**Hand-over after the customer visit: remote-control toy robot**

The customer sells toys through chain stores and wants an infrared remote-control humanoid robot for children of eight and up. They expect to sell 100,000 a year. Their handset and wrist sender exist already and send at 38 kHz.

What it has to do:
- Travel forward and back and turn on hard floors, at 0.2 m/s or more, over joints 1 mm high, without falling over when it starts.
- Look as if it walks: legs striding, each arm swinging against its leg.
- Obey the handset from the front and either side, and answer a hand waved at its chest.
- Talk, play music and light its eyes.
- Let the child pose head, elbows (60 degrees or more) and hands, which then stay put.

Limits:
- The carton leaves 310 mm of height, 240 mm of width and 110 mm of depth, with arms down and feet together. Mass 700 g at most.
- Built-in rechargeable 3.7 V supply, two hours of play, recharged within two hours through the customer's USB micro-B lead.
- It may lie in a warehouse for six months, switched off, and must still wake up.
- Children will force the arms while it walks. That must not break anything.
- It must survive falling over on a hard floor.
- IEC 62115 for electric toys applies. A foot jammed under a sofa must not overheat anything.
- Glossy red and black armour, with no screws to be seen from the front.

The maker is a general toy factory with its own toolroom. It does die casting, blow, rotational and injection moulding, stamping, sewing, spraying, pad printing and board assembly, and buys motors, cells, springs, turned parts, fasteners, foam and packaging from the usual trade suppliers.

**Design reasoning**

I budget 600 g, or 5.9 N. The robot's own weight loads nothing much. Children's hands do, so they size the joints.

**A walk that cannot fall over**

True stepping comes first to mind. With feet 56 mm wide and 80 mm apart, the inner edge of each sole lies 12 mm from the middle, so the body must shift at least that far sideways at every step. That needs driven roll axes at hips and ankles, and control to match. I keep both feet on the floor and let them roll.

Each foot gets a driven 26 mm wheel behind the ankle and a free 16 mm idler 62 mm ahead of it. When one foot rolls ahead, its leg follows. A separate motor swinging the legs would have to match the wheels over the whole stride, or the tyres would scrub. So the feet drive the legs, and two motors do everything. At the end of the stride, a faster foot pushes the body round. The idler is bare acetal, so that it can slide sideways.

The leg is one stiff piece, 100 mm from ankle to hip, with a knee in looks only. It swings 12 degrees each way, which puts the feet 2 × 100 × sin 12° = 42 mm apart. Three things hold the body up:
- An acetal link inside each leg makes a parallelogram and keeps the torso parallel to the soles.
- Both legs could still fold forward together, so a rocker in the pelvis joins them: one goes back as far as the other comes forward.
- The weight on the hips, about 3.8 N without the feet and half the legs, spreads the legs with at most 3.8 / 2 × tan 12° = 0.4 N at each foot. Two springs on the rocker are sized to pull a fifth harder than that.

A 5 mm steel hip shaft and the links' 4 mm pin are pressed into one acetal block, so both legs form a unit before they enter the pelvis.

**Drive in the foot**

A 130 motor gives about 0.7 N mm at 9,000 rpm. Two gear stages (8:30, 10:36) make 13.5 to 1: about 0.9 m/s, and under 10 N mm at the wheel. The tyre slips at about 18 N mm, so a blocked robot would hold the motor close to its stall, at about 2 × 13.5 × 0.8 = 22 N mm. A third stage makes 48.6 to 1:
- Speed: 9,000 / 48.6 = 185 rpm, and π × 26 mm × 185 / 60 = 0.25 m/s.
- Torque: 0.7 × 48.6 × 0.73 = 25 N mm, above the slip.

At stall the wheel sees about 70 N mm, or 7.8 N at the last gear's 9 mm pitch radius. On 3 mm wide acetal teeth of module 0.5 that is about 15 MPa, where acetal yields at some 60. The two middle gears run on 2 mm steel pins in an acetal case. The axle is knurled where gear and wheel are pressed on.

Starting must not tip the robot back. Ramped over 0.2 s, it accelerates at 1.26 m/s². With the centre of mass 130 mm up, that asks for 1.26 / 9.81 × 130 = 17 mm between it and the drive axle, or 2 mm ahead of the ankles. A ramped skid under each heel, 1.5 mm off the floor, is meant to catch what is left.

**Arms that children will twist**

Motors in the shoulders would add weight and leads. A rod from each hip crank to a crank on the shoulder hub swings the arm 14 to 18 degrees against its leg for nothing. Joined rigidly, though, 20 N at the fingertips, 100 mm out, would put 20 × 100 / 8.9 = 225 N on the hub's small crank pin. So the arm slips. A 30 N spring presses a disc, keyed in the arm, against the hub: two faces × 0.22 × 30 N × 5.3 mm = 70 N mm. The arm's own weight needs about 0.5 N × 50 mm = 25 N mm, so it stays where it is put.

The elbow is a lug, wrist and neck are pegs, and each is trapped between two shell halves. Bare plastic would grip or rattle with every scatter in size, so a foam ring takes up the play. At the elbow it presses with 104 mm² × 0.1 MPa = 10 N, and at 5.6 mm radius, with friction of about 0.4 on either side, should hold some 45 N mm.

**Pieces for 100,000 a year**

At this volume the shells are injection moulded. Blow moulding would give hollow limbs, but no bosses, bearings or ribs inside them. I choose ABS for gloss, toughness in a fall and easy cementing, with most walls 1.8 mm thick and 1.2 degrees of draft. Each limb is parted along its length, and most pieces need only a two-plate mould. Where steel shuts on steel the edges lean 3 degrees, and inside corners get 0.9 mm. Feet, legs and forearms are screwed from their inner sides, everything else from behind or inside. Gears, cranks, rocker, rods and hubs are acetal, because they slide. The tyre is TPE, stretched 5% on its rim.

**Supply, signals and leads**

Play takes about 0.6 A, so two hours need 1,200 mAh. A 603450 pouch cell fits crosswise in the back, behind a bar that leaves it room to swell. The power button holds a transistor on. Released, it leaves a drain under 10 µA, and six months take 0.01 mA × 4,380 h = 44 mAh. A stalled motor draws 1.1 A, and a resettable fuse on each motor trips at 0.8 A. With both stalled, a full cell gives up to 2.5 A, within its plug's 3 A.

Two infrared emitters in the chest, with a receiver between them, see the waving hand. A second receiver sits above. Light guides bring the handset's light from the chest's face to both, and tubes shade the emitters.

Motor leads run up the ankle tower, through the hollow leg and a keyway beside the hip shaft, with slack at each pivot. Slotted ribs grip them. Plugs differ in series or pin count, except the two motors', which are alike.

**Putting it together**

Gearboxes first, then feet, then legs closed round feet, links and leads. Hip block, shaft, pin, rocker and springs take both legs. Each link's eye is steered onto its pin through a window that the thigh plate then covers. Head and boards go into the chest from behind, then legs, arms and rods. The leads are plugged in, the rear shells screwed on, and the shoulder armour pinned on last. Four screws open the back for the cell. The knees and thigh plates are cemented, so a leg is replaced whole.

**Check against the brief**

- Size: met. 275.5 mm of 310 high, 96 mm of 110 deep, about 211 mm of 240 wide as packed and 228 mm with the thumbs turned out.
- Mass: met at an estimated 600 g of 700; to be weighed.
- Speed: met with both feet at full speed, 0.25 m/s. While it strides, the body moves at the mean of the two feet's speeds, so 0.2 m/s needs the slower foot at 0.15 m/s; to be tested.
- Joints of 1 mm: cleared, as the skid is the lowest fixed point at 1.5 mm; the climb is to be tested. Carpet is another matter.
- Turning, and standing firm at the start: to be tested, once the centre of mass is worked out and the controller's program, no part of this design, has the ramp.
- Stride and arm swing: met, 12 degrees each way and 14 to 18 against it.
- Posing: elbows met, 70 degrees for 60; head and hands turn 15 and 90 each way; the grip of the foam is to be tested.
- Two hours of play: 1,200 mAh / 0.6 A gives exactly that, with no margin for an ageing cell. At 80% capacity it lasts 1.6 h, so play must draw less or the cell must grow. To be tested.
- Recharging: the socket is USB micro-B, as asked. 1.2 Ah at 0.9 A is 1.3 h plus the taper; to be tested. A 0.5 A port takes 2.4 h, a miss, so the customer must name a supply of 0.9 A or more.
- Storage: met if packed half charged, as the circuit takes 44 mAh and self-discharge, at some 3% a month, 216 mAh.
- Forced arms: met by the clutch when they are swung forward or back, with 70 / 8.9 = 8 N on the crank pin; bent sideways or past the elbow's stops, hub and elbow neck are to be worked out, then tested.
- Jammed foot: fused; the IEC 62115 test is to be done.
- Falls, infrared reach, gestures, sound and lit eyes: to be tested. The boards are still drawn without lamps or controller. From behind, the handset depends on reflections.
- Glossy red and black, with screws out of sight from the front: met. The screw head on each shoulder armour's rim is only moulded.

Some weak spots stay open. The leg linkage has no clutch. If both feet are forced the same way with 70 N each, a crank's peg carries 70 × 100 / 9.5 = 740 N, or 38 MPa on its 5.6 × 3.5 mm, about what ABS stands, so the peg must grow or the linkage slip. About 0.5 mm of play in the link's loop, over 15 mm, lets the body lean a degree each way; it needs closer fits at the pivots. The heel's wall is only 1.1 mm behind the tyre, and should grow outward. Swapped motor plugs show up only in the final test, so they need two colours.

design.py (build123d, millimetres) builds the pieces and their assembly, and ends with product, the parts list, where each made piece names the folder of its shop programs. Its other words: bodies: what moves as one, the first standing still; joins: how the copies of a body hold; joints: a tree, each at 0 in the pose drawn; stops: copies that meet at the end of a range; loops: pins that close a linkage; couples: gears, screws, belts and cables; rolls: how it runs on the floor; springs: their two ends; cables: drawn only; order: each copy with the way it comes from, and how far; show: about six seconds of the product at work; along: threaded on before the wire is fixed; yearly: how many are made in a year; spec: the ratings, loads, sizes and flows of such a product; drives: what moves each axis. Part 1 of 4:

FILE: design.py
"""Infrared remote-control toy humanoid: a geared wheel in each foot, legs and arms swung by linkage, moulded ABS shells.

The robot faces -y and its left is +x. Heights are those with the feet together.
Each moulding is drawn as it lies in its mould: u and v along the parting plane, h along the pull.
"""
import math
from dataclasses import dataclass
from functools import cache
from itertools import accumulate

from build123d import *


# ---------------------------------------------------------------- mouldings
WALL = 1.8
DRAFT = 1.2  # degrees, on shells
RIB_DRAFT = 0.6  # degrees, on bosses, ribs and bores
SHUT_OFF = 3  # degrees, where steel shuts on steel
CORNER_R, ROOT_R = WALL / 2, WALL / 4  # inside corners between walls, and at the roots of ribs and bosses
GAP = 0.15  # between shells that hold each other
GLUE = 0.05  # cement line
PLAY = 0.2  # running fits of mouldings, on the diameter
PIVOT_PLAY = 0.1  # the same at hips and links, whose play lets the body lean
LEAD_IN = 0.5
LINE_W, LINE_DEPTH = 0.6, 0.3  # panel lines

# ---------------------------------------------------------------- skeleton
ANKLE_Z, LEG = 41, 100
HIP_Z = ANKLE_Z + LEG
FOOT_X, LEG_X = 40, 37  # parting planes of foot and leg
KNEE = (-18.5, 92)
SHOULDER = SHOULDER_Y, SHOULDER_Z = -11, 215
ELBOW_X, ELBOW_Z = 72, 192
ARM_SPLAY, FOREARM_TILT = 17, 15
WRIST = (-8.5, -58.5)  # from the elbow, in the forearm's parting plane
NECK_Y = -11
ARMOUR_PIVOT, ARMOUR_TILT = (52, 228), 34
STRIDE = 7
HIP_SWING, ELBOW_BEND, ELBOW_STRETCH, WRIST_TURN, NECK_TURN, ARMOUR_LIFT = 12, 25, 45, 90, 15, 15
LEFT, RIGHT = 1, -1
OUTER, INNER = 1, -1
FRONT, REAR = 1, -1


@dataclass(frozen=True, eq=False)
class Block:
    """A drafted lump of a shell. It stands on the parting plane inside its outline, and is trimmed by all that follows."""

    outline: list  # corners (u, v)
    height: object  # a number, or three points (u, v, h) of a slanted crown
    bevel: object = None  # (inward, downward) round the crown, or {edge: (inward, downward)}
    facets: tuple = ()  # three points each
    balls: tuple = ()  # (centre, radius)
    drums: tuple = ()  # (point, direction, radius)
    crowns: tuple = ()  # rows of points on a flowing face
    base: float = 0
    hollow: bool = True
    draft: float = DRAFT


def both(half):
    """A symmetric outline from its corners at u >= 0, listed upward."""
    return [*half, *((-u, v) for u, v in reversed(half) if u)]


def paired(*facets):
    """Facets at +u, and their mirror images."""
    return (*facets, *([(-u, v, h) for u, v, h in facet] for facet in facets))


def flipped(outline):
    return [(-u, v) for u, v in reversed(outline)]


def rectangle(u0, u1, v0, v1):
    return [(u0, v0), (u1, v0), (u1, v1), (u0, v1)]


def rows(across, table):
    """A symmetric flowing face: its heights at the places across, one row for each v."""
    return [[(way * u, v, h) for way, half in ((-1, list(zip(across, heights))[:0:-1]), (1, zip(across, heights))) for u, h in half] for v, heights in table.items()]


def polar(radius, angle, centre=(0, 0)):
    return centre[0] + radius * math.cos(math.radians(angle)), centre[1] + radius * math.sin(math.radians(angle))


# ---------------------------------------------------------------- foot: u backward from the ankle, v up from the floor
SOLE_Z, DECK_Z, TOWER_H, TOWER_R = 2, 33, 13, 26
SKID_Z, SKID_RAMP = 1.5, 25  # the skid under the heel catches the robot when it leans back, and rides up an edge either way
SKID = [polar(-1.6, -SKID_RAMP, (26.6, SKID_Z)), (26.6, SKID_Z), (27.6, SKID_Z), polar(2.5, SKID_RAMP, (27.6, SKID_Z)), (29.8, 5.5), (28.3, 5.5)]
TOE = Block([(-66, SOLE_Z), (-31, SOLE_Z), (-31, DECK_Z), (-41, DECK_Z), (-66, 23.5)], 28.2, {0: (1, 1)},
            facets=([(-60.5, 3, 17), (-52, 3, 24.5), (-59, 22, 16)], [(-52, 3, 24.5), (-44.5, 3, 27.7), (-51.5, 16, 24.7)],
                    [(-53.5, 24.5, 20.5), (-34, 30, 22), (-38.5, 18.5, 27.6)], [(-62, 25, 8), (-41, DECK_Z, 13), (-53.5, 25, 20.5)],
                    [(-41, DECK_Z, 15), (-31, DECK_Z, 17), (-34, 30, 22)], [(-57, 14, 21), (-51.5, 16, 25), (-53.5, 25, 20)]),
            balls=(((-24.6, 13, -1), 40),))
HEEL = Block([(-36, SOLE_Z), (27, SOLE_Z), (30, 5), (30, 26), (22, DECK_Z), (-36, DECK_Z)], 25.2, {0: (2, 2), 2: (4, 5)},
             facets=([(-30, 19, 25.2), (26, 13, 25.2), (-15, 30, 21.5)], [(-30, DECK_Z, 17.5), (20, DECK_Z, 16), (-15, 30, 21.5)]))
FOOT = [TOE, HEEL, Block([(-67, SOLE_Z + 0.3), (-50, SOLE_Z + 0.3), (-50, 21), (-67, 21)], 13.5, balls=(((-24.6, 13, -1), 40.6),), hollow=False),  # bumper
        Block([(-57.5, 22), (-40, 22), (-40, 34.5), (-45, 35.5), (-56.5, 29.7)], 15.5, {2: (2, 2.5), 3: (2, 2.5), 4: (1.5, 1.5)}),  # toe cap
        Block([(-33, 3.5), (-13, 4.5), (-12.5, 21), (-18, 25), (-33, 21)], 26.4, {1: (1.2, 1.2), 2: (2, 2), 3: (3, 2)}, hollow=False),  # side plate
        Block([(-30.5, 19.8), (-18, 21), (-18, 23.2), (-30.5, 22)], 27.1, (0.7, 0.7), hollow=False),  # its rib
        Block([(-30, 24), (-15, 24), (-15, 30), (-26, 32.7), (-30, 32.7)], [(-30, 24, 25.5), (-15, 24, 24.5), (-26, 32.7, 21)], (1, 1), hollow=False),  # strap
        Block(SKID, 4, hollow=False),
        Block([(2, 5), (27, 4), (28.5, 11), (8, 12)], 26.3, (1.2, 1.2), hollow=False),  # heel rail
        Block([(12, 24), (30.5, 24), (31, 31), (27.5, 37), (16, 37), (12, DECK_Z)], 20, {0: (1, 1), 1: (3, 3), 2: (4, 4), 3: (6, 6), 4: (4, 4)}),  # heel spur
        Block([(-39, 27), (-22, 27), (-22, 37.8), (-36, 35.2), (-39, 33.5)], 12, {2: (2, 2), 3: (2, 2)}),  # instep
        Block([(-27, 25), (8, 25), (8, 45), (4, 48), (-13, 48), (-27, 45)], TOWER_H, {5: (6, 5)}, drums=(((0, ANKLE_Z, 0), (0, 0, 1), TOWER_R),))]  # ankle tower
TOE_VENT = [(-59, 4), (-53, 4), (-53.5, 16), (-55.5, 21), (-58, 19)]
TOE_SLOT = rectangle(-39, -34.5, 8.3, 10.5)
HEEL_VENT = [(-10.5, 13), (5.5, 14), (6, 19), (-10.5, 24)]
FOOT_RIB = -40.5  # the bulkhead behind the toe
TOWER_WINDOW = [(-30, 38.7), (-18.6, 38.7), (-14.7, 41.2), (-13.6, 45), (-11, 52), (-30, 52)]  # for the shin's front boss
FOOT_BOLT = (-23, 12)
ANKLE_R, ANKLE_H = 10, 22.2

# ---------------------------------------------------------------- leg: u backward from the hip, v up
SHIN_LEAN = (3.9, -0.047)  # the leg splays: its middle lies this far outside the parting, at v = 0 and for each mm of v
CALF = Block([(-28, 40), (-11, 36.3), (4, 36.5), (12, 44), (13.5, 70), (10.5, 84), (5, 97), (-4, 97), (-29.5, 89)],
             [(0, 89, 16), (-20, 89, 16), (0, 40, 20.5)], {3: (6, 5), 4: (7, 6), 5: (5, 5), 8: (8, 8)})
SPUR = Block([(-3, 62), (3, 45), (10, 43), (24, 45.5), (24.5, 55), (22.5, 66), (10, 74), (3, 72.5)], [(0, 45, 21.2), (0, 70, 19), (22, 45, 18.5)],
             {0: (1, 1), 2: (2, 2), 3: (3, 4), 4: (4, 4), 5: (4, 4), 6: (2, 2), 7: (1, 1)})
SPUR_DOME, SPUR_DOME_R, SPUR_LINE = (13, 54, 11.6), 8.6, [(12, 46.5), (21, 48.3)]
SHIN = [CALF,
        Block([(-29.6, 44), (-20, 44), (-20, 71), (-30.6, 71)], 9.5, {3: (1.8, 2.5)}, hollow=False),  # front rib
        Block([(-35.3, 89), (-33.2, 73), (-29.5, 69), (-20, 68), (-20, 89)], [(-30, 89, 15.4), (-20, 89, 15.9), (-30, 70, 16.6)], {0: (2, 2), 1: (2, 3), 2: (1, 3)}),  # knee pad
        Block([(-37.5, 43.5), (-33, 40.7), (-20, 38), (-20, 41.5), (-29, 46), (-37, 46)], 20.3, {3: (1, 1), 4: (1, 1)},
              facets=([(-37.5, 43.5, 11.5), (-37.5, 46, 11.2), (-30, 43.5, 19.3)],), hollow=False),  # lip
        SPUR,
        Block([(-3, 90), (5, 90), (5, 100), (-3, 100)], 14.6, {1: (2, 2), 2: (1, 1)}, hollow=False)]  # cuff behind the knee
CALF_VENT = [(-6, 63), (-2, 68), (-1, 82), (-4, 80), (-13, 74)]
SHIN_LINES = [[(-4, 94), (1, 84), (2, 75)], [(-19, 66), (-13, 60), (-11.5, 48)], [(-23, 67), (-22.3, 55), (-23, 46)]]
SHIN_RIB, SHIN_MOUTH = 55, [(-40, 28), (11, 28), (11, 42.6), (8.5, 44), (-40, 44)]  # the mouth takes the ankle tower
THIGH_FACE, THIGH_SLOPE = (-22.5, 126), 12  # the face that takes the thigh plate
THIGH_H, KNEE_R, KNEE_H = 17.3, 11, 16.3
THIGH_OUTLINE = [polar(-21, 90 - THIGH_SLOPE, THIGH_FACE), (6, 106), (9, 130), (11, 143), (9.5, 150), (5, 154), (-1, 155), (-8, 153.5), polar(21.5, 90 - THIGH_SLOPE, THIGH_FACE)]
THIGH_TOP = {4: (5, 6), 5: (6, 6.5), 6: (6, 6.5), 7: (5, 6)}
THIGH = {OUTER: Block(THIGH_OUTLINE, [(0, 147, 9.6), (-20, 147, 9.6), (0, 106, 14.6)], {0: (1.5, 1.5), 1: (3, 3), 2: (3, 3), 3: (3, 3), **THIGH_TOP}),
         INNER: Block(THIGH_OUTLINE, THIGH_H, {0: (1.5, 1.5), 1: (3, 3), 2: (2.5, 3), 3: (2, 3), **THIGH_TOP})}
KNEE_BLOCKS = [Block([(-33, 86), (0.5, 86), (2.5, 114), (-18, 114), (-33, 97)], 12.5, {4: (2.5, 3)}, draft=SHUT_OFF),  # it leans as its seat in the shin does
               Block([(-25, 72), (-1, 72), (-1, 92), (-25, 92)], 9),  # tongue in the shin
               Block(rectangle(-33.9, -32, 90.5, 93.5), 9, (0.6, 0.6), hollow=False)]  # band across the knee
PLATE_CUT = [(-20, 0), (-34, 8.5)]  # (v, h): the thigh plate leaves the knee free
PLATE_BODY = Block([(-11, -33.5), (10, -33.5), (13.6, -24), (8.8, 15.5), (6.7, 18), (-16.6, 18), (-15.7, -24)], 13, {1: (5.5, 6), 2: (5.5, 7), 3: (5, 6), 5: (5, 6.5), 6: (5, 6)},
                   facets=([(-6, 0, 9.6), (-6, -30, 12), (-13, 0, 8)], [(0, 0, 9.6), (2, -30, 12), (7, 0, 8)]), drums=(((0, -27, -138.3), (1, 0, 0), 150),))
KNEE_GUARD = Block([(-10.5, -33.7), (9.5, -33.7), (8, -15), (-10.5, -15)], [(0, -20, 14.5), (5, -20, 14.5), (0, -33, 12.3)], {1: (3, 3.5), 2: (5, 3.5), 3: (3, 3.5)})
THIGH_PLATE = [PLATE_BODY, KNEE_GUARD]
PLATE_LINES = [(PLATE_BODY, [(-2.2, -14.5), (-3.8, 16)]), (PLATE_BODY, [(5.5, 14.6), (8.8, -10)]), (PLATE_BODY, [(-12.8, 14.6), (-12.3, -12)]), (KNEE_GUARD, [(-3, -18), (-3, -31)])]

# ---------------------------------------------------------------- pelvis, abdomen and chest: u to the robot's left, v up, parted at y = 0
PELVIS_X, BELT_Z, BELT_X, WAIST_X, CHEST_Z = 19.3, 156.5, 35, 29.5, 180
PELVIS_OUTLINE = both([(0, 127.3), (14.5, 128.3), (PELVIS_X, 131.8), (PELVIS_X, 160)])
FLARE_OUTLINE = both([(PELVIS_X - 1, 151), (25.5, BELT_Z - 1), (25.5, BELT_Z - GAP)])
FLANGE_OUTLINE = rectangle(-23.5, 23.5, BELT_Z + WALL + 2 * GAP, 160.2)
CODPIECE = Block(both([(7.5, 132.5), (15.8, 154), (10, 162.5)]), 41, {0: (2.5, 3), 1: (1.5, 1.5), 3: (1.5, 1.5), 4: (2.5, 3)},
                 facets=([(0, 146, 41), (5, 146, 41), (0, 133, 35)], [(0, 155, 41), (5, 155, 41), (0, 162.5, 39.6)]))
PELVIS = {FRONT: [Block(PELVIS_OUTLINE, 37, facets=(*paired([(19.3, 150, 31.5), (16, 150, 37), (19.3, 135, 30)]), [(0, 128, 21), (5, 128, 21), (0, 133, 33)]),
                        balls=(((0, 149, -1), 40),)),
                  Block(FLARE_OUTLINE, 34, facets=paired([(26.5, 156, 25), (17, 156, 34), (19, 151, 25)]), hollow=False), CODPIECE, Block(FLANGE_OUTLINE, 21, hollow=False)],
          REAR: [Block(PELVIS_OUTLINE, 11.5, {0: (3, 2), 1: (1.5, 1.5), 3: (3, 3.5), 5: (1.5, 1.5), 6: (3, 2)}), Block(FLARE_OUTLINE, 9.5, hollow=False), Block(FLANGE_OUTLINE, 7, hollow=False)]}
PELVIS_MOUTH = {FRONT: (16, 26), REAR: (17, 6)}  # in its top, for rods, springs and leads: half the width, height
PELVIS_SIDE = {FRONT: 31.9, REAR: 11.7}  # how high its sides stand where it enters the belt
PELVIS_LINE = [(18, 150.5), (15.3, 146.5), (12.5, 135)]
CODPIECE_PLATE = both([(4.3, 139.3), (7.9, 144.5), (6.2, 154.2)])
CODPIECE_LINE = [(-7, 145.5), (7, 145.5)]
BELT_OUTLINE, WAIST_OUTLINE = rectangle(-BELT_X + 0.8, BELT_X - 0.8, BELT_Z, 166), rectangle(-WAIST_X, WAIST_X, 160, 184)
POUCH_OUTLINE = rectangle(31.5, BELT_X, BELT_Z + 0.3, 169)
RIM_OUTLINE = both([(WAIST_X - 1, 174.5), (33, CHEST_Z - 1), (33, CHEST_Z - GAP)])
HOLD_OUTLINE = rectangle(-32.5, 32.5, CHEST_Z + WALL + 2 * GAP, 183.8)
WAIST = Block(WAIST_OUTLINE, 36.5, facets=paired([(10, 170, 36.5), (10, 180, 37), (23, 170, 29)], [(23, 170, 29), (23, 180, 30), (29.3, 170, 19)]))
SEAT_H, SEAT_R = 41, 0.4  # the flat on chest and abdomen that takes the sensor surround, and the radius round it
BROW = Block(both([(4, 175), (20, 176.5), (29, 180.5), (29, 184.5)]), SEAT_H, {0: (2, 3), 1: (2, 3), 5: (2, 3), 6: (2, 3), 7: (2, 3)}, facets=paired([(21, 184, SEAT_H), (21, 178, 40), (29, 184, 36)]))
BUCKLE, BUCKLE_PANEL, BELT_LINES = Block(both([(3, 166.5), (6, 176)]), 40, (1.2, 1.5), hollow=False), both([(1.3, 168.5), (3.3, 174.3)]), (17.5, 24)
BUCKLE_DEPTH = 1  # of its panel
BELT = Block(BELT_OUTLINE, 38.5, facets=paired([(11, 157, 38.5), (11, 166, 38.5), (21, 160, 35.5)], [(21, 157, 35.5), (21, 166, 35.5), (28, 160, 31)], [(28, 157, 31), (28, 166, 31), (34, 160, 21)]))
ABDOMEN = {FRONT: [BELT, WAIST, Block(RIM_OUTLINE, 26, facets=paired([(33.5, 180, 19), (26, 180, 26), (29, 175, 18)]), hollow=False), Block(HOLD_OUTLINE, 19, hollow=False),
                   BROW, BUCKLE,
                   *(Block(outline, 20, (0.8, 0.8), hollow=False) for outline in (POUCH_OUTLINE, flipped(POUCH_OUTLINE)))],
           REAR: [Block(BELT_OUTLINE, 14, {1: (9, 9), 3: (9, 9)}), Block(WAIST_OUTLINE, 11, {1: (6, 6), 3: (6, 6)}), Block(RIM_OUTLINE, 4.5, hollow=False), Block(HOLD_OUTLINE, 4.5, hollow=False),
                  *(Block(outline, 3, (0.8, 0.8), hollow=False) for outline in (POUCH_OUTLINE, flipped(POUCH_OUTLINE)))]}
PISTONS = [[(5.5, 166.5), (8, 166.5), (12.5, 175.5), (10, 175.5)], [(17, 167), (19.5, 166.5), (26, 177), (23.5, 177.5)], rectangle(24.5, 28, 169.5, 171.5)]
WAIST_BOLTS = [(13, 168.8), (15.5, 173)]
CHEST_OUTLINE = both([(38, CHEST_Z), (42, 183), (47.2, 194), (47.8, 203), (46, 215), (43.3, 225), (40.8, 235), (33, 239)])
BREAST = rows((0, 13, 25, 36, 44, 51), {175: (41, 40.2, 36.5, 29.5, 22, 13), 188: (45.7, 45, 42, 35.3, 27.5, 18), 201: (49.3, 48.9, 46.7, 41, 33.7, 24),
                                         213: (47, 46.8, 45, 41, 35.5, 27), 227: (36, 36, 35.5, 34, 31, 25), 244: (15, 15, 15, 14, 12, 8)})
SADDLE = [[(u, v, h) for u, h, v in row] for row in rows((0, 13, 25, 35, 43, 52), {55: (206.5, 207, 209, 211.5, 213, 214), 38: (214.5, 215, 216.5, 218.5, 220, 220.5),
                                                                                    20: (223.5, 223.5, 224.5, 226.5, 228.5, 229), -4: (241, 241, 241.5, 242.5, 243.5, 244)})]
BREASTPLATE = Block(CHEST_OUTLINE, 60, crowns=(BREAST, SADDLE))
BACKPLATE = Block(CHEST_OUTLINE, 21, {0: (5, 6), 1: (6, 6), 2: (6, 6), 3: (6, 6), 4: (5, 5), 5: (4, 4), 6: (4, 4), 7: (3, 2.5), 8: (4, 4), 9: (4, 4), 10: (5, 5), 11: (6, 6), 12: (6, 6), 13: (6, 6), 14: (5, 6), 15: (6, 6)},
                  drums=(((0, 0, -129.5), (0, 1, 0), 150),))
WAIST_WINDOW = rectangle(-27.9, 27.9, 160, 184.5)  # for waist and brow, at the front of the chest
WAIST_NOTCH = [(WAIST_X + 0.5, -1), (WAIST_X + 0.15, 5.1), (WAIST_X - 6, 11 + GAP)]  # (u, h), for the waist in the back; its sides lean for the mould's shut-off
SHOULDER_PAD = rectangle(41, 48, SHOULDER_Z - 9, SHOULDER_Z + 9)
STRAP = [(34.3, 214), (43.5, 214), (43, 225), (40.4, 235), (34.3, 238.2)]
CHEST = {FRONT: [BREASTPLATE, *(Block(outline, 32.5, facets=([(0, 222.5, 33), (5, 222.5, 33), (0, 234, 14)], [(0, 234, 14), (5, 234, 14), (0, 239, 2)]),
                                    hollow=False) for outline in (STRAP, flipped(STRAP))), *(Block(outline, 20, (1, 1), hollow=False) for outline in (SHOULDER_PAD, flipped(SHOULDER_PAD)))],
         REAR: [BACKPLATE, *(Block(outline, 4, (1, 1), hollow=False) for outline in (SHOULDER_PAD, flipped(SHOULDER_PAD)))]}
CHEST_LINES = [[(20, 192), (33, 192), (46, 196)], [(30, 185), (33, 192)], [(4, 207.5), (22, 208.5), (36, 213), (44, 212)]]
PANEL_Z, SENSOR_PITCH, WINDOW_Z, BUTTON = 191, 10, 205, (23.5, 200)
BEZEL_R, SURROUND_LINES = 6.9, [[(6.8, 198.3), (8.2, 200.3)], [(8.8, 197.8), (10.5, 200.3)]]
BRIDGE_Z = 201  # a rib stiffens the chest between sensor window and collar
PANEL_FACE = [(0, 181, 45.6), (5, 181, 45.6), (0, 198, 49)]
PANEL_OUTLINE = both([(0, 180.8), (16.6, 185.5), (13, 195.3), (6, 197.5)])
SURROUND_OUTLINE = both([(0, 177.3), (20, 183.5), (15.7, 199.5), (12.5, 202)])
STEM_OUTLINE = rectangle(-3, 3, 197.8, 208.2)

# ---------------------------------------------------------------- collar and head: the helmet is parted at the neck axis
COLLAR_PLAN = [(0, -42.5), (12, -40), (24, -31), (31.7, -17), (33.5, 0), (29.5, 10), (16, 15.2), (0, 16)]
COLLAR_SEAT_X = max(x for x, _ in COLLAR_PLAN) + GAP
COLLAR_FOOT, COLLAR_TOP = ((-42.5, 209.5), 0.43), ((-42.5, 219), 0.53)  # a point (y, z) and the rise of its two slanted faces
CHIN_GUARD = Block(both([(5, -41.1), (8.5, -40), (8.5, -36.5)]), [(0, -41, 221.5), (5, -41, 221.5), (0, -37, 223)], (1, 1), base=215)
COLLAR_LINES = (10, 12.5, 15)  # upright, either side of the chin
BOWL_Z, HEAD_Z = 224.5, 225
HELMET_OUTLINE = both([(13.5, HEAD_Z), (18.5, 230), (20.5, 240), (20.5, 258), (18, 265), (8, 270.5)])
EAR_OUTLINE = both([(18, 231), (21.6, 240), (21.6, 259), (19, 267), (8, 271.5)])
FACE = rows((0, 7, 13, 18, 23), {221: (26, 23.5, 16, 8, -1), 236: (27.8, 25.7, 20.3, 13.3, 4), 250: (27.3, 25.7, 21.3, 15.3, 6.5), 262: (22.5, 21.5, 18, 12.5, 4), 274: (8, 7, 4, -1, -9)})
HELMET_TOP = (4, 5, 6)  # these edges and the ears lean 3 degrees, as the mould shuts off across them in the crest's slot
SKULL = Block(HELMET_OUTLINE, 40, dict.fromkeys(HELMET_TOP, (2.1, 40)), crowns=(FACE,))
BROW_PLATE = Block(both([(0, 250.5), (7, 253), (18, 261), (16.5, 265), (8, 268.5)]), 32,
                   facets=paired([(0, 251, 31.6), (7, 253.8, 29.4), (0, 258, 29.6)], [(0, 258, 29.6), (7, 256, 28.6), (5, 264, 23.5)], [(7, 253.8, 29.4), (18, 261, 15.5), (8, 265, 21)], [(8, 265, 21), (16.5, 265, 13), (8, 268.5, 13)]))
NOSE_GUARD = Block(both([(3.5, HEAD_Z + 0.2), (6, 228.5), (6, 236), (3.5, 243)]), 31, (1, 1), facets=([(0, 238, 31), (3, 238, 31), (0, 243, 29.3)],))
TEMPLE_OUTLINE = [(19.3, 251.5), (21.3, 253), (21.3, 258.5), (19.3, 261)]
HELMET = {FRONT: [SKULL, Block(EAR_OUTLINE, 5, (1, 1), hollow=False, draft=SHUT_OFF), BROW_PLATE, NOSE_GUARD, *(Block(outline, 9, (0.6, 1), hollow=False) for outline in (TEMPLE_OUTLINE, flipped(TEMPLE_OUTLINE)))],
          REAR: [Block(HELMET_OUTLINE, 18.5, dict.fromkeys(HELMET_TOP, (1, 18.5)), balls=(((0, 250, -15), 36),)), Block(EAR_OUTLINE, 13, (3, 3), draft=SHUT_OFF)]}
VISOR_OUTLINE = both([(0, 243.3), (5, 243.3), (6.7, 239.3), (11.5, 243), (12.5, 245.6), (19.3, 250.6), (19.3, 258.5), (17.5, 260), (7.1, 252.6), (0, 250.1)])
CHEEK_TURN = 45  # the mask is two cheeks and a stud, each moulded square to the face
CHEEK_OUTLINE = [(-12.9, 226), (0, 229.5), (6.2, 234.5), (5.4, 247), (4.4, 250), (-5.9, 245), (-7.2, 242.4), (-13.8, 238.2)]
CHEEK_SLATS = [[(-12.6, 229.3), (-3.5, 231.2), (-3.5, 235), (-12.8, 233.3)], [(-2.3, 232.3), (5.4, 236), (5.2, 241.5), (-2.3, 237)], [(-5.3, 242.3), (4.8, 246.3), (4.4, 248.3), (-5.3, 244)]]
NOSE_Z, NOSE_R, NOSE_H = 231.5, 3.3, 30.3
NOSE_PEG_R, NOSE_PEG_L = 1, 3
EAR_Z, EAR_R = 246, 3
HELMET_LINES = [[(3, 255), (7, 258), (11.5, 265)], [(1.5, 258.5), (6.5, 264)], [(13.3, 259.5), (14.3, 264.5)]]
CREST_Z = 263
CREST_TOP, CREST_HALF, CREST_ENDS, CREST_TAB = 275.5, 8.5, (-36, 2.5), (10, 7, 1.3)  # the tabs: out to, half their length, thick
CREST_NOTCH = both([(5, -1), (4, 2.6)])  # in its front end, over the ridge of the forehead
CREST = [Block(both([(CREST_HALF - 0.3, CREST_ENDS[0]), (CREST_HALF, NECK_Y), (CREST_HALF - 0.2, CREST_ENDS[1])]), CREST_TOP - CREST_Z, {1: (2.2, 3.5), 3: (2.2, 3.5)},
               facets=paired([(6, -35, 5), (8.2, -35, 1.5), (6.3, NECK_Y, 14.5)]), drums=(((0, -12, CREST_TOP - CREST_Z - 40), (1, 0, 0), 40),))]

# ---------------------------------------------------------------- arm: the upper arm is parted at the elbow, y = 0
ARM_X = 48.3
SHOULDER_OUTLINE = [(ARM_X, 197), (56, 197), (66, 206), (66, 224), (58, 232), (ARM_X, 232)]
LUG = (-7.6, 6.45)  # along the elbow axis
LUG_R, NECK_HALF, ELBOW_R, ELBOW_H = 7.3, 3, 9.5, 9.5


def splayed(points):
    """Corners given along the elbow axis and up the arm, as (x, z)."""
    return [polar(up, 90 + ARM_SPLAY, polar(out, ARM_SPLAY, (ELBOW_X, ELBOW_Z))) for out, up in points]


LIMB_OUTLINE = splayed(rectangle(-10, 8.5, ELBOW_R + 0.5, 26))
ELBOW_AXIS = (*polar(1, ARM_SPLAY), 0)
ELBOW_LUG = [Block(splayed(rectangle(*LUG, -8, 8)), 8, drums=(((ELBOW_X, ELBOW_Z, 0), ELBOW_AXIS, LUG_R),), hollow=False), Block(splayed(rectangle(*LUG, 4.5, 15)), NECK_HALF, hollow=False)]
ELBOW_RIB = splayed(rectangle(2.4, 3.6, ELBOW_R, 21))  # carries the lug into the limb
ARMOUR_STOP = rectangle(ARM_X, ARM_X + 2.2, 230, 237)
UPPER_ARM = {FRONT: [Block(SHOULDER_OUTLINE, 26, {0: (3, 5), 1: (3, 5), 2: (2, 2), 3: (4, 7), 4: (2, 2), 5: (1, 1)}), Block(LIMB_OUTLINE, 20, {0: (7, 10), 1: (3, 4)}), *ELBOW_LUG,
                     Block(ARMOUR_STOP, 15, {2: (2, 2)}, hollow=False)],
             REAR: [Block(SHOULDER_OUTLINE, 5, {3: (2, 1.5), 4: (2, 1.5)}), Block(LIMB_OUTLINE, 5.8, (1.5, 1.5)), *ELBOW_LUG]}
ARMOUR_Y = -9.5
ARCH = [(0, 0), (6, -0.3), (11, -1.6), (15.3, -5.5), (18.1, -11.5), (19.3, -18), (19.7, -24), (20.1, -33), (20.6, -47)]  # (across, below the crown) of the shoulder armour
ARCH_RUN = [0, *accumulate(math.dist(a, b) for a, b in zip(ARCH, ARCH[1:]))]
ARMOUR_RIBS, ARMOUR_WEB = [(9.3, 5.3, 17.8), (-3.9, 7, 14.8)], 7.6  # (u, tip, root); the lower edge of the web between them
ARCH_CROWNS = {-13: 13, 13: 18.8, 39: 15.5}
RIM_EDGE = {FRONT: [(-10, 23), (-9, 10), (-4, -0.7), (-1.5, -4), (9, -5), (24.5, -24.5), (28.5, -24.5), (37, -17), (34.9, 23)],
            REAR: [(-10, 23), (-9, 10), (-4, -0.7), (-1.5, -4), (9, -5), (18, -14), (21, -14), (36.2, -1), (34.9, 23)]}  # the upright edges of rim and armour lean for the mould's shut-off
RIM_WINDOW = {FRONT: [(-4.5, 26), (-3.5, 12), (5, -0.5), (14.5, -1.5), (24.5, -16.5), (26.9, -12), (28.9, 26)], REAR: [(-4.5, 26), (-3.5, 12), (5, -0.5), (14.5, -1.5), (19.5, -7.5), (27.5, 0), (28.9, 26)]}
ARMOUR_EDGE = {FRONT: [(-7.5, 23), (-6, 12), (6.3, -2.7), (12, -3.7), (24, -19.5), (26, -19.5), (31.6, -13), (29.7, 23)],
               REAR: [(-7.5, 23), (-6, 12), (6.3, -2.7), (12, -3.7), (19, -11.5), (20.5, -11), (31, -1.5), (29.7, 23)]}
ARMOUR_WALL, RIM_WALL = 1.6, 1.4
RIM_BOLT = (26.3, -22.6, -21)  # a moulded screw head on the front corner
ARMOUR_RING, ARMOUR_LINE = (6.8, -25, 4.3), 13  # a moulded ring on the front cheek; a line along either shoulder of the arch
COVER_H = 7.5  # the forearm's flat outer face
FOREARM_OUTLINE = [(-19.5, -54), (5, -54), (8, -34), (8, -4), (-8, -4), (-20.5, -17), (-22.5, -31)]
CUFF_OUTLINE = rectangle(-18, 1.5, WRIST[1], -48)
GUARD_OUTLINE = [(-21.2, -48.5), (-18, -48.5), (-20, -31.5), (-23.4, -31.5)]
FOREARM = {OUTER: [Block(GUARD_OUTLINE, 5, (0.8, 0.8), hollow=False), Block(FOREARM_OUTLINE, COVER_H, {4: (0.8, 0.8), 5: (0.8, 0.8), 6: (0.8, 0.8)}), Block(CUFF_OUTLINE, COVER_H),
                   Block([(-17.7, WRIST[1] + 0.3), (1.2, WRIST[1] + 0.3), (1.2, -54.7), (-17.7, -51.7)], 10, (1, 1), hollow=False)],
           INNER: [Block(GUARD_OUTLINE, 4.5, (0.8, 0.8), hollow=False), Block(FOREARM_OUTLINE, 13.5, {0: (2, 3), 1: (4, 5), 2: (4, 4), 3: (3, 4), 4: (5, 6), 5: (7, 8), 6: (7, 8)}), Block(CUFF_OUTLINE, 11, (2.5, 2.5)),
                   Block([(-14, -48), (3, -48), (5, -26), (-3, -19), (-15, -27)], 17, {0: (2, 3), 1: (3, 3.5), 2: (5, 3.5), 3: (5, 3.5), 4: (3, 3.5)})]}
COVER = [Block([(-18, -51.3), (-0.5, -54), (6.5, -36), (8.5, -24), (8, -14), (2.5, -10.2), (-11.5, -8.5), (-19.7, -18), (-21.3, -31)], 17.3 - COVER_H,
               {0: (4.5, 5), 1: (1.5, 2), 2: (1.5, 2), 3: (1.5, 2), 4: (4, 4), 5: (7, 6), 6: (6, 8), 7: (6, 8), 8: (5, 8)})]
COVER_RINGS, COVER_LINE = [(-5.2, -29.5), (-7, -39), (-0.8, -40.8)], [(-20, -32), (-15.5, -32)]
HAND_WALL, FINGERTIP_H = 3, -12
PALM = Block([(-11, -28), (12.5, -28), (13.5, -7), (8, -2.5), (-7, -2.5), (-11.5, -7)], [(0, -3, 6.5), (5, -3, 6.5), (0, -21, 11.5)], {1: (2, 2), 2: (2, 2), 4: (2, 2), 5: (2, 2)},
             facets=([(0, -20.5, 11.5), (5, -20.5, 11.5), (0, -27.7, 0)],), base=FINGERTIP_H)
PALM_EDGE = [(40, 0), (-17, 0), (-21, -4), (-22.5, FINGERTIP_H), (-60, FINGERTIP_H)]  # (v, h): the curl of the fingers
FINGER_LINES, KNUCKLE_LINES = (-5.2, 0.7, 6.6), (-13.5, -24)  # the fingers are one curl, parted by grooves
KNUCKLE_PLATE = [(-6, -12.7), (9, -12.7), (10, -7), (0, -6)]
THUMB_OUTLINE = [(-8, -4), (-15.5, -5), (-21, -12), (-21, -16.5), (-17, -17), (-8, -12)]
THUMB = {OUTER: Block(THUMB_OUTLINE, 3.5, (1.5, 1.5)), INNER: Block(THUMB_OUTLINE, 6, (1, 1))}

# ---------------------------------------------------------------- screws: (u, v, where the two bosses meet, in the half with the well)
SCREW_D, SCREW_L, LONG_SCREW_L = 2.3, 8, 14
HEAD_D, HEAD_H, WASHER_D, WASHER_T = 4.4, 1.9, 8, 0.6
PILOT_R, CLEAR_R, WELL_R, BOSS_R, WELL_BOSS_R, WELL_FLOOR, SPIGOT = 0.9, 1.25, 2.55, 2.3, 3.8, 1.5, 1
FOOT_SCREWS = [(-54, 18.5, 0), (23.5, 29.5, 0), (-33, 25, 0)]
SHIN_SCREWS = [(0, ANKLE_Z, LEG_X - FOOT_X), (-19, 47, SPIGOT), (14.3, 63, 0)]
THIGH_SCREWS = [(*KNEE, SPIGOT), (-1.5, 118, 2)]
PELVIS_SCREWS = [(way * 8, 134.4, 5.8) for way in (LEFT, RIGHT)]  # into the hip block
BLOCK_SCREWS = [(0, 146.3, -24.8), (0, 157.6, -19.3)]  # from the hip block into the pelvis
ABDOMEN_SCREWS = [(way * 20.5, 171, -8) for way in (LEFT, RIGHT)]
CHEST_SCREWS = [(way * u, v, joint) for u, v, joint in ((35, 189, -13), (38, 228, SPIGOT)) for way in (LEFT, RIGHT)]
HELMET_SCREWS = [(way * 16, 258.5, SPIGOT) for way in (LEFT, RIGHT)]
UPPER_ARM_SCREWS = [(62, 205.7, SPIGOT), (59.6, 224.3, SPIGOT)]
FOREARM_SCREWS = [(0, 0, 2), (-6, -36, 4)]

# ---------------------------------------------------------------- foot drive, in the foot's (u, v, h)
MODULE, PRESSURE_ANGLE, SHIFT, BACKLASH = 0.5, 20, 0.45, 0.1
STAGES = [(8, 30), (10, 36), (10, 36)]  # 48.6 to 1
WHEEL_D, WHEEL_W, RIM_D, IDLER_D = 26, 7, 21, 16  # the gearbox clears the floor as far as the sole does
AXLE, IDLER = (14.6, WHEEL_D / 2), (-47, IDLER_D / 2)
WHEEL_WELL_R, WHEEL_WELL_H = WHEEL_D / 2 + 1.2, (3.5, 5.5)  # the heel's room for the tyre, which swells on its rim; its depth in the plain and the geared half
TRAIN_ANGLES = (180, 188, 158)  # the way from each wheel to its pinion
SHAFT_2 = polar(MODULE * sum(STAGES[2]) / 2, TRAIN_ANGLES[2], AXLE)
SHAFT_1 = polar(MODULE * sum(STAGES[1]) / 2, TRAIN_ANGLES[1], SHAFT_2)
MOTOR = polar(MODULE * sum(STAGES[0]) / 2, TRAIN_ANGLES[0], SHAFT_1)
SHAFT_D, SHAFT_L, IDLER_PIN_L, PRESS = 2, 12, 16, 0.04
PIN_FLOOR, END_PLAY, TYRE_STRETCH = 0.8, 0.2, 0.5  # the gear pins are shut in between the floors of their holes
CASE_H, PLATE, LID_H, CASE_WALL, GEAR_ROOM = 6, 2.2, 16, 1.2, 0.45
GEAR_H, GEAR_W, GEAR_STEP, GEAR_HUB_R = 8.6, 3, 3.6, 2.4
GATE_R, GATE_ROOM = 1.9, 0.6  # the gears are gated this far from their axes; the room that clears what is left of a gate
CASE_SCREWS = [(-1.5, 6.5), (MOTOR[0] - 6.3, MOTOR[1])]
CASE_PEGS, PEG_R = [(-11.1, 12.5), (13.7, 19)], 1.5
WHEEL_H, AXLE_L = -3.5, 22.3
AXLE_COLLAR = (2.6, CASE_H - 0.15, GEAR_H - 0.3)  # the journal in the case, wider than the knurl that passes through its bore: diameter, from, to
MOTOR_D, MOTOR_FLATS, MOTOR_L, MOTOR_CAP, MOTOR_TABS, MOTOR_SHAFT_L, MOTOR_BOSS, MOTOR_BOSS_H = 20.1, 15.1, 25, 5, 3, 9, 6.1, 1.6  # 130 can
CRADLE_L, MOTOR_TAB_U, MOTOR_TAB_T = 14, 6.6, 0.4
FUSE_D, FUSE_T, FUSE_PITCH, FUSE_LEG, FUSE_DROP = 7.4, 3, 5.1, 0.5, 6.6
FOOT_GRIP, HEAD_GRIP = (-5.5, 33, 4), (0, 238.5, 8)  # slotted ribs that grip the leads: (u, v, tip)

# ---------------------------------------------------------------- linkage
LINK_OFFSET = (-15, -5)  # of the link's pivots from hip and ankle: as far ahead as the thigh has room
LINK_FOOT, LINK_TOP = ((LINK_OFFSET[0], z + LINK_OFFSET[1]) for z in (ANKLE_Z, HIP_Z))
LINK_T, LINK_W, LINK_EYE = 4, 8.5, 3.6
LINK_PATH = [(0, 0), (4.6, 9), (4.6, 86), (0, LEG)]  # it is set back to pass the bosses of shin and knee
LINK_GUIDES, LINK_STAY = [(-17.8, 127.3), (-7.6, 130.7)], (-10.5, 104)  # two posts keep its eye before the pin; two ribs keep it from buckling
HIP_SHAFT_D, HIP_SHAFT_L, LINK_PIN_D, LINK_PIN_L = 5, 90, 4, 86
JOURNAL_R, TONGUE_POST = 4, (-18.5, 77.5)
THIGH_X, HIP_BOSS, STOP_L, THIGH_GRIP = LEG_X - THIGH_H, (4.3, -4), 6, (-8.5, 124, 7)  # the outer half's bearing: radius, tip
HIP_R, CRANK_X, CRANK_T, CRANK_COLLAR_R = 6.5, 12.6, 4, 7.8
CRANK_SPIGOT, CRANK_PEG, CRANK_PEG_R, CRANK_PEG_L = (4.5, 4.5), (-9.5, 0.3), 2.8, 3.5  # the spigot: radius, length; a motor's plug passes through its socket
EYE_RELIEF = (4, 2)  # the upper corner of the crank's eye is cut back, and passes under the top of the pelvis: along, down
LEAD_WAY, LEAD_WAY_W = 35, 2.2  # the keyway for a motor's leads: its angle, its width
BLOCK_H, BLOCK_T, CHEEK_T, BLOCK_Z, BLOCK_REAR, BLOCK_PRESS = 19.3, 2.1, 3, (131.7, 145.6), 4.6, 0.08
ROCKER_REACH, ROCKER_RISE = 24, 12  # its axis runs forward from the hip axis, and rises by this angle
ROCKER_T, ROCKER_ARM, ROCKER_R, ROCKER_POST_R, BALL_R, BALL_NECK, EYE_RAIL = 4, 14.9, 8.2, 4.7, 3.5, 2.3, 3
ROCKER_TAPER = ROCKER_RISE + 1  # of its post, which can so be drawn from the mould
SPRING_EYE, SPRING_POST, SPRING_H, SPRING_PEG_R, SPRING_HOLE_R, SPRING_EAR = (7.1, 5.5), (6.8, 174), 22.3, 1.3, 0.7, (2.2, 2)  # the ear: radius, thickness
HIP_PIN, SHOULDER_PIN, ROD_T, CRANK_PIN_R = (-10.5, 11.5), (8.8, -1.4), 3, 2.3  # crank pins, from the hip and the shoulder axis
ROD_L = math.dist((HIP_PIN[0], HIP_Z + HIP_PIN[1]), (SHOULDER_Y + SHOULDER_PIN[0], SHOULDER_Z + SHOULDER_PIN[1]))
ROD_KEEPER = (7.8, CRANK_X - ROD_T - PLAY - 0.3)  # from x, to x: blades that keep the rods on their pins
HUB_R, SLEEVE_R, STUB_R, BEARING_X, HUB_CRANK_T = 6, 6.8, 4.5, 36.3, 2.6
BEARING_HALF, BEARING_T = 9, 1.5  # the box in the chest that bears the hub: half its height, its wall
HUB_CORES = [(4.6, BEARING_X - 2.3), (3.4, 47.6), (2, 50.6)]  # radius, to x
CLUTCH_X, CLUTCH_T, CLUTCH_W, CLUTCH_SPRING = 50.6, 2.4, 14, dict(wire=1.2, outer=11.8, active_coils=2, free_length=10, fitted_length=6.6)  # 30 N: the arm slips at 0.07 N m
KEYED_D, KEYED_T, STUB_FLATS = 12, 1.8, 6
CENTRING_SPRING = dict(wire=0.6, outer=4.5, active_coils=20, free_length=19.2, fitted_length=23.2)  # inside the hooks, with the feet together; the pair closes the legs a fifth harder than the weight spreads them
PIVOT_R, PIVOT_REACH, PIVOT_L = 1.75, 21.3, 8.5
NECK_R, NECK_LUG, WRIST_R, WRIST_TAB = 6, (8.5, 2, 2.2), 3.5, (6.9, 2.2, 2.2)  # lug and tab: out to, half the width, thick
RINGS, RING_T, RING_GAP = {"Neck": (20, 24), "Elbow": (8, 14), "Wrist": (6.8, 10)}, 2, 1.25  # foam friction rings: squeezed by a third, once they have taken up 0.1 of end play
COLLAR_FLANGE, COLLAR_REST = (35, -28, -12, 3), 10  # out to x, from y, to y, thick; the x of the ribs under its rear
PLATE_PEGS, COVER_PEGS = [(0, -10), (0, 2.5)], [(-6, -21), (-6, -45)]
LINK_WINDOW = (8, 17.6, 6.1)  # in the face under the thigh plate, for the link's eye: from, to, height

# ---------------------------------------------------------------- electrics
BOARD_T, BOARD_HOLE_R, LAMP_PEG_HOLE_R, EAR, EAR_HALF = 1.2, 1.35, 1.05, 6, 4
SENSOR_BOARD, SENSOR_H, SENSOR_SCREWS = (29, 186.5, 209.5), 33, [(way * 14, 205.5) for way in (LEFT, RIGHT)]  # half its width, bottom, top
MAIN_BOARD, MAIN_H, MAIN_SCREWS = (31, 185.5, 214), 25.2, [(way * 33.5, 200) for way in (LEFT, RIGHT)]
LAMP_BOARD, LAMP_H, LAMP_SCREW, LAMP_PEG = (13, 243.5, 257.5), 12.8, (0, 253.5), (0, 246)
LAMP_PADS, SENSOR_PADS = (6, 254.5), 198.5  # where their leads are soldered
CELL, CELL_Z, CELL_H, SWELL, PAD = (52, 34, 6), 203, 4.5, 0.6, (4, 26, 1)  # 603450 pouch; its foam tape
BAR_W, BAR_T, BAR_END_T, BAR_H, BAR_SCREWS = 10, 1.2, 2.5, CELL_H - SWELL, [(way * 38.5, CELL_Z) for way in (LEFT, RIGHT)]

PAD_U, BAR_TAB, BAR_FINGER, SPEAKER_WAY = 19.3, (210, 217), 11, 2.6  # the tab's fingers: from z, to z; their length
SPEAKER_D, SPEAKER_T, SPEAKER_H = 28, 5, 17.2
SOCKET, SOCKET_SIZE, SOCKET_H, SOCKET_BLOCK = (32.5, CELL_Z), (2.6, 7.5, 5), 12, 4  # USB micro-B
WIRE_D, CELL_WIRE_D = 0.9, 1.4  # 28 and 24 AWG
# Headers, and the tops of their plugs. Each lead has a series or a pin count of its own, so that none fits another's header; only the two motors are alike
PH = dict(name="JST PH", amps=2, pitch=2, ends=0.95, front=-2.8, rear=1.7, high=6, top=8)
XH = dict(name="JST XH", amps=3, pitch=2.5, ends=1.2, front=-3.4, rear=2.35, high=7, top=9.8)
ZH = dict(name="JST ZH", amps=1, pitch=1.5, ends=0.75, front=-2.2, rear=1.3, high=4.5, top=5.6)
PICOBLADE = dict(name="Molex PicoBlade", amps=1, pitch=1.25, ends=0.875, front=-1.15, rear=2.05, high=4.2, top=5.7)
PLUGS = {"left motor": (2, -4, 3.9, PH), "right motor": (2, 4, 3.9, PH), "charger": (2, -26.4, 13, XH), "speaker": (2, 4, 18, PICOBLADE), "lamps": (2, -4, 18.6, ZH),
         "cell": (3, -23, 4.6, XH), "sensor": (8, 0, 24.2, PH)}  # poles, place on the main board, series
MOTOR_LEADS = ["left motor", "right motor"]
SWITCH_SIZE, SWITCH_H, SWITCH_TRAVEL, SWITCH_PINS = (5.8, 5.8, 5), 9, 1.8, (2, 4.5)  # six pins: their pitch, and that of their two rows
PLUNGER_OUTLINE = rectangle(-1.5, 1.5, -1, 1)
BUTTON_R, BUTTON_H, BUTTON_SLOPE, GUIDE_H = 4.6, 47.7, 0.3, 42.6
BUTTON_FLOAT = 0.4  # between flange and guide, so that no scatter of the parts holds a switch down
RECEIVER, RECEIVER_LENS = (4, 5, 4), 1  # IRM-H6xxT; its lens lies this far off its middle
STAND_OFF, SHADE_R, SHADE_GAP = (4, 8), 3.3, 0.3  # of an emitter: diameter, height; the tube round it ends this far from the board
LIGHT_R, LIGHT_FLANGE, LIGHT_SEAT, SENSOR_FACE = 1.6, (2.6, 1), SEAT_H - 1.5, 49.3  # light guides; the flange: radius, thickness


# ================================================================ features
def convex(planes):
    """The solid behind all planes (outward normal, distance from the origin)."""
    faces = []
    for normal, distance in planes:
        plane = Plane(normal * distance, z_dir=normal)
        corners = [plane.origin + plane.x_dir * u + plane.y_dir * v for u, v in rectangle(-900, 900, -900, 900)]
        corners = [tuple(c) for c in corners]
        for other, limit in planes:
            if other is not normal and corners:
                nx, ny, nz = other
                over = [nx * x + ny * y + nz * z - limit for x, y, z in corners]
                kept = []
                for a, b, p, q in zip(corners, corners[1:] + corners[:1], over, over[1:] + over[:1]):
                    kept += [a] * (p <= 0) + ([tuple(s + (t - s) * p / (p - q) for s, t in zip(a, b))] if p * q < 0 else [])
                corners = kept
        corners = [a for a, b in zip(corners, corners[1:] + corners[:1]) if math.dist(a, b) > 1e-5]
        if len(corners) > 2:
            faces.append(Face(Wire.make_polygon(corners)))
    return Solid(Shell(faces))


def outward(outline):
    """The outward normal of each edge of an outline."""
    edges = list(zip(outline, outline[1:] + outline[:1]))
    way = math.copysign(1, sum(a[0] * b[1] - a[1] * b[0] for a, b in edges))
    return [Vector(b[1] - a[1], a[0] - b[0]).normalized() * way for a, b in edges]


def grown(outline, by):
    normals = outward(outline)
    return [tuple(Vector(corner) + (a + b) * (by / (1 + a.dot(b))))[:2] for corner, a, b in zip(outline, normals[-1:] + normals[:-1], normals)]


def bearing_of(a, b):
    return math.degrees(math.atan2(b[1] - a[1], b[0] - a[0]))


def tan(degrees):
    return math.tan(math.radians(degrees))


def flowing(points, wall, reach=-90):
    """All that lies under a smooth face through rows of points, moved in by wall; with a positive reach, all that lies over it."""
    face = Face.make_surface_from_array_of_points(points, tol=0.02, min_deg=3, max_deg=3)
    if wall:
        steps = [k / 12 for k in range(13)]
        way = wall * math.copysign(1, face.normal_at(0.5, 0.5).Z)
        face = Face.make_surface_from_array_of_points([[face.position_at(s, t) - face.normal_at(s, t) * way for t in steps] for s in steps], tol=0.02, min_deg=3, max_deg=3)
    return Solid.extrude(face, (0, 0, reach))


def rod(start, way, length, radius):
    """A round bar; its seam lies at the bottom."""
    way = Vector(way).normalized()
    return Solid.make_cylinder(radius, length, Plane(start, z_dir=way, x_dir=(0, 0, -1) if abs(way.Z) < 1e-9 else None))


@cache
def lump(block, wall=0, lean=(0, 0)):
    """The solid of a block. With wall: the room inside it, which runs 1 past the parting; a negative wall gives room round it."""
    def facet(points):
        a, b, c = (Vector(u, v, h + lean[0] + lean[1] * v) for u, v, h in points)
        normal = (b - a).cross(c - a).normalized()
        normal = normal * math.copysign(1, normal.Z)
        return normal, normal.dot(a) - wall

    crown = block.height if isinstance(block.height, list) else [(u, v, block.height) for u, v in ((0, 0), (1, 0), (0, 1))]
    up = (Vector(crown[1]) - Vector(crown[0])).cross(Vector(crown[2]) - Vector(crown[0]))
    on_crown = lambda p, down: (p.X, p.Y, up.dot(Vector(crown[0]) - p) / up.Z - down)
    planes = [facet(crown), *map(facet, block.facets), (Vector(0, 0, -1), bool(wall) - block.base)]
    for k, out in enumerate(outward(block.outline)):
        a, b = Vector(block.outline[k]), Vector(block.outline[(k + 1) % len(block.outline)])
        normal = (out + Vector(0, 0, tan(block.draft))).normalized()
        planes.append((normal, normal.dot(a + Vector(0, 0, block.base)) - wall))
        if bevel := block.bevel.get(k) if isinstance(block.bevel, dict) else block.bevel:
            planes.append(facet([on_crown(a, bevel[1]), on_crown(b, bevel[1]), on_crown(a - out * bevel[0], 0)]))
    solid = convex(planes)
    for centre, radius in block.balls:
        solid &= Solid.make_sphere(radius - wall, Plane(centre, x_dir=(0, 0, -1), z_dir=(0, 1, 0)))
    for point, way, radius in block.drums:
        solid &= cone(point[:2], radius - wall, -2, 60, -DRAFT) if way[2] else rod(Vector(point) - Vector(way) * 300, way, 600, radius - wall)
    for points in block.crowns:
        solid -= flowing(points, wall, 90)
    return solid


def form(blocks, wall=0, lean=(0, 0)):
    return [lump(block, wall, lean) for block in blocks if block.hollow or wall <= 0]


def rooms(blocks, lean=(0, 0)):
    """The rooms inside the hollow blocks, with their corners rounded."""
    return [core.solid().offset_3d(None, CORNER_R) for core in form(blocks, WALL + CORNER_R, lean)]


def cone(at, radius, h0, h1, draft=0):
    """A round feature from h0, where it has the radius, to h1; it widens on the way by the draft."""
    plane, length = Plane((*at, h0), x_dir=(0, -1, 0), z_dir=(0, 0, h1 - h0)), abs(h1 - h0)
    return Solid.make_cone(radius, radius + length * tan(draft), length, plane) if draft else Solid.make_cylinder(radius, length, plane)


def prism(outline, h0, h1, draft=0):
    """An outline drawn from h0 to h1; it widens on the way by the draft."""
    low, high = ([(u, v, h) for u, v in corners] for corners, h in ((outline, h0), (grown(outline, abs(h1 - h0) * tan(draft)), h1)))
    sides = [[low[k - 1], low[k], high[k], high[k - 1]] for k in range(len(low))]
    return Solid(Shell([Face(Wire.make_polygon(corners)) for corners in (low, high, *sides)]))


def along_u(profile, u0=-100, u1=100):
    return Solid.extrude(Face(Wire.make_polygon([(u0, v, h) for v, h in profile])), (u1 - u0, 0, 0))


def along_v(profile, v0=-100, v1=100):
    return Solid.extrude(Face(Wire.make_polygon([(u, v0, h) for u, h in profile])), (0, v1 - v0, 0))


def raised(block, outline, by):
    """A plate that stands proud of a block's face."""
    return prism(outline, 44, 5, RIB_DRAFT) & lump(block, -by)


def sunk(block, outline, depth, lean=(0, 0)):
    """What a shallow panel takes out of a block's face."""
    return prism(outline, 2, 60, RIB_DRAFT) - lump(block, depth, lean)


def panel_line(block, points, lean=(0, 0), start=2, proud=0):
    ways = [(Vector(b) - Vector(a)).normalized() for a, b in zip(points, points[1:])]
    sides = [Vector(-(a + b).Y, (a + b).X) * (LINE_W / 2 / (1 + a.dot(b))) for a, b in zip(ways[:1] + ways, ways + ways[-1:])]
    strip = [tuple(Vector(p) + side * way)[:2] for way in (1, -1) for p, side in list(zip(points, sides))[::way]]
    return prism(strip, start, 60) - lump(block, LINE_DEPTH - proud, lean)


def ring_line(block, at, radius):
    return cone(at, radius, 2, 60) - cone(at, radius - LINE_W, 2, 60) - lump(block, LINE_DEPTH)


def fused(solids):
    first, *rest = solids
    return first.fuse(*rest) if rest else first


def rib(u0, u1, v0, v1, tip=0):
    return prism(rectangle(min(u0, u1), max(u0, u1), v0, v1), tip, tip + 50, RIB_DRAFT)


def web(blocks, outline, tip, lean=(0, 0)):
    """A rib on that outline, whose roots are rounded into the walls of the blocks."""
    solid = prism(grown(outline, 2 * ROOT_R), tip, tip + 50, RIB_DRAFT)
    for corner, out in zip(outline, outward(outline)):
        flank = Plane(Vector(*corner, tip) + out * ROOT_R, z_dir=out - Vector(0, 0, tan(RIB_DRAFT)))
        for core in form(blocks, WALL + ROOT_R - 0.02, lean):
            if beside := core.solid().split(flank):
                solid -= beside.offset_3d(None, ROOT_R)
    return solid


def rooted(block, feature):
    """A boss or rib, with the patch of the block's wall that its root is rounded into."""
    box = feature.bounding_box()
    tip = max(box.min.Z, 0)
    wall = prism(grown(rectangle(box.min.X, box.max.X, box.min.Y, box.max.Y), 1.5), tip, tip + 70) - lump(block, WALL - 0.02)
    whole = (wall + feature).solid()
    return whole.fillet(ROOT_R, [edge for edge in new_edges(wall, feature, combined=whole) if edge.center().Z > tip + 0.01])


def rounded(room, end, radius):
    """A room whose lower (0) or upper (-1) end meets its sides in a radius."""
    return room.solid().fillet(radius, room.faces().sort_by(Axis.Z)[end].edges())


def round_room(at, radius, height, corner=CORNER_R):
    """The room inside a drum that stands on the parting plane."""
    return rounded(cone(at, radius, -1, height, -DRAFT), -1, corner)


def footed(post, level, radius, way=1):
    """A post that stands toward +h or -h on a floor at that level, with a radius round its foot."""
    floor = Solid.make_box(400, 600, 60, Plane((-200, -200, level - way * 0.02 - 60 * (way > 0))))
    whole = (floor + post).solid()
    return whole.fillet(radius, new_edges(floor, post, combined=whole))


def notch(outline, height, draft=RIB_DRAFT):
    """An opening in the rim, formed by the core; the outline is that of its far end."""
    return prism(outline, height, -1, draft)


def cradle(u0, u1, v, h, radius):
    """A U-shaped seat for a shaft along u that lies h above the parting."""
    profile = [(v - radius, h), (v - radius - (h + 1) * tan(SHUT_OFF), -1), (v + radius + (h + 1) * tan(SHUT_OFF), -1), (v + radius, h)]
    a, b, c, d = (Vector(u0, *point) for point in profile)
    rim = Wire([Edge.make_line(a, b), Edge.make_line(b, c), Edge.make_line(c, d), Edge.make_three_point_arc(d, (u0, v, h + radius), a)])
    return Solid.extrude(Face(rim), (u1 - u0, 0, 0))


def keeper(u0, u1, v, h, radius, root):
    """The tongue of the other half, which shuts that seat."""
    return prism(rectangle(min(u0, u1), max(u0, u1), v - radius + 0.1, v + radius - 0.1), 0.6 * radius - h, root, RIB_DRAFT) - rod((-70, v, -h), (1, 0, 0), 140, radius)


def tube(at, radius, bore, tip, depth=16, root=None):
    """A boss from its tip to the wall, cored from the tip. root: the block whose wall it is rounded into."""
    boss = cone(at, radius, tip, tip + 50, RIB_DRAFT)
    return (rooted(root, boss) if root else boss) - cone(at, bore, tip, tip + depth, -RIB_DRAFT)


def screw_bosses(screws, wells, journal=False):
    """The bosses of one half. With journal, the first pair is also the pin of a joint."""
    if wells:
        return [cone((u, v), WELL_BOSS_R, joint - SPIGOT, 60, RIB_DRAFT) - cone((u, v), BOSS_R + 0.1, joint - SPIGOT, joint) for u, v, joint in screws]
    bosses = [tube((u, v), BOSS_R, PILOT_R, -joint) for u, v, joint in screws]
    if journal:
        u, v, joint = screws[0]
        bosses[0] += cone((u, v), WELL_BOSS_R, SPIGOT + GAP - joint, 60, RIB_DRAFT) - cone((u, v), BOSS_R - 0.5, -20, 60)
    return bosses


def tie(screw, angle, start, half):
    """Joins a boss to the wall beside it, so that no fin of steel stands between them."""
    return prism(keyway(screw[:2], angle, start, 6, 2 * half), 0, 28, 0.9)


def lead_grip(u, v, tip):
    """A rib with a narrowing slot, into which two leads are pressed."""
    return rib(u - 2.2, u + 2.2, v - 0.6, v + 0.6, tip) - prism(rectangle(u - WIRE_D / 2 - 0.05, u + WIRE_D / 2 + 0.05, v - 2, v + 2), tip, tip + 3.5, -2)


def screw_wells(screws, more=0):
    return [cone((u, v), WELL_R + more, joint + WELL_FLOOR - more, 60, RIB_DRAFT) for u, v, joint in screws]


def screw_holes(screws):
    return [*screw_wells(screws), *(cone((u, v), CLEAR_R, joint - SPIGOT, joint + WELL_FLOOR + 1) for u, v, joint in screws)]


def hollow_out(room, features=()):
    """Takes the room out of the part being built, and leaves bosses and ribs standing in it, also where they reach past the parting."""
    room = fused(room)
    add(room.cut(*features) if features else room, mode=Mode.SUBTRACT)
    if tall := [feature for feature in features if feature.bounding_box().min.Z < -1e-3]:
        beyond = Solid.make_box(400, 600, 60, Plane((-200, -200, -60)))
        add([solid for feature in tall for solid in (feature & beyond).solids()])


def cut(tools):
    add([solid for tool in tools for solid in tool.solids()], mode=Mode.SUBTRACT)


def arc_slot(centre, pin_at, half_swing, half_width, h0, h1, draft=0):
    """The way of a pin that swings about the centre; it widens from h0 to h1 by the draft."""
    radius, angle = math.dist(centre, pin_at), bearing_of(centre, pin_at)
    ends = [polar(radius, angle + way * half_swing, centre) for way in (-1, 1)]
    wedge = prism([centre, *(polar(2 * radius, angle + way * half_swing, centre) for way in (-1, 1))], h0, h1)
    band = (cone(centre, radius + half_width, h0, h1, draft) - cone(centre, radius - half_width, h0, h1, -draft)) & wedge
    return fused([band, *(cone(end, half_width + 0.02, h0, h1, draft) for end in ends)])


def keyway(centre, angle, start, end, width):
    return [polar(aside, angle + 90, polar(out, angle, centre)) for out, aside in rectangle(start, end, -width / 2, width / 2)]


def funnel(at, radius, mouth, way):
    """The lead-in of a bore that runs from its mouth toward +h or -h."""
    return cone(at, radius + LEAD_IN, mouth, mouth + way * (LEAD_IN + 0.1), -45)


def across(part):
    """The same moulding for the other side of the parting."""
    return mirror(part, Plane.XY)


def other_hand(part):
    return mirror(part, Plane.YZ)


# ================================================================ foot
ANKLE = (0, ANKLE_Z)
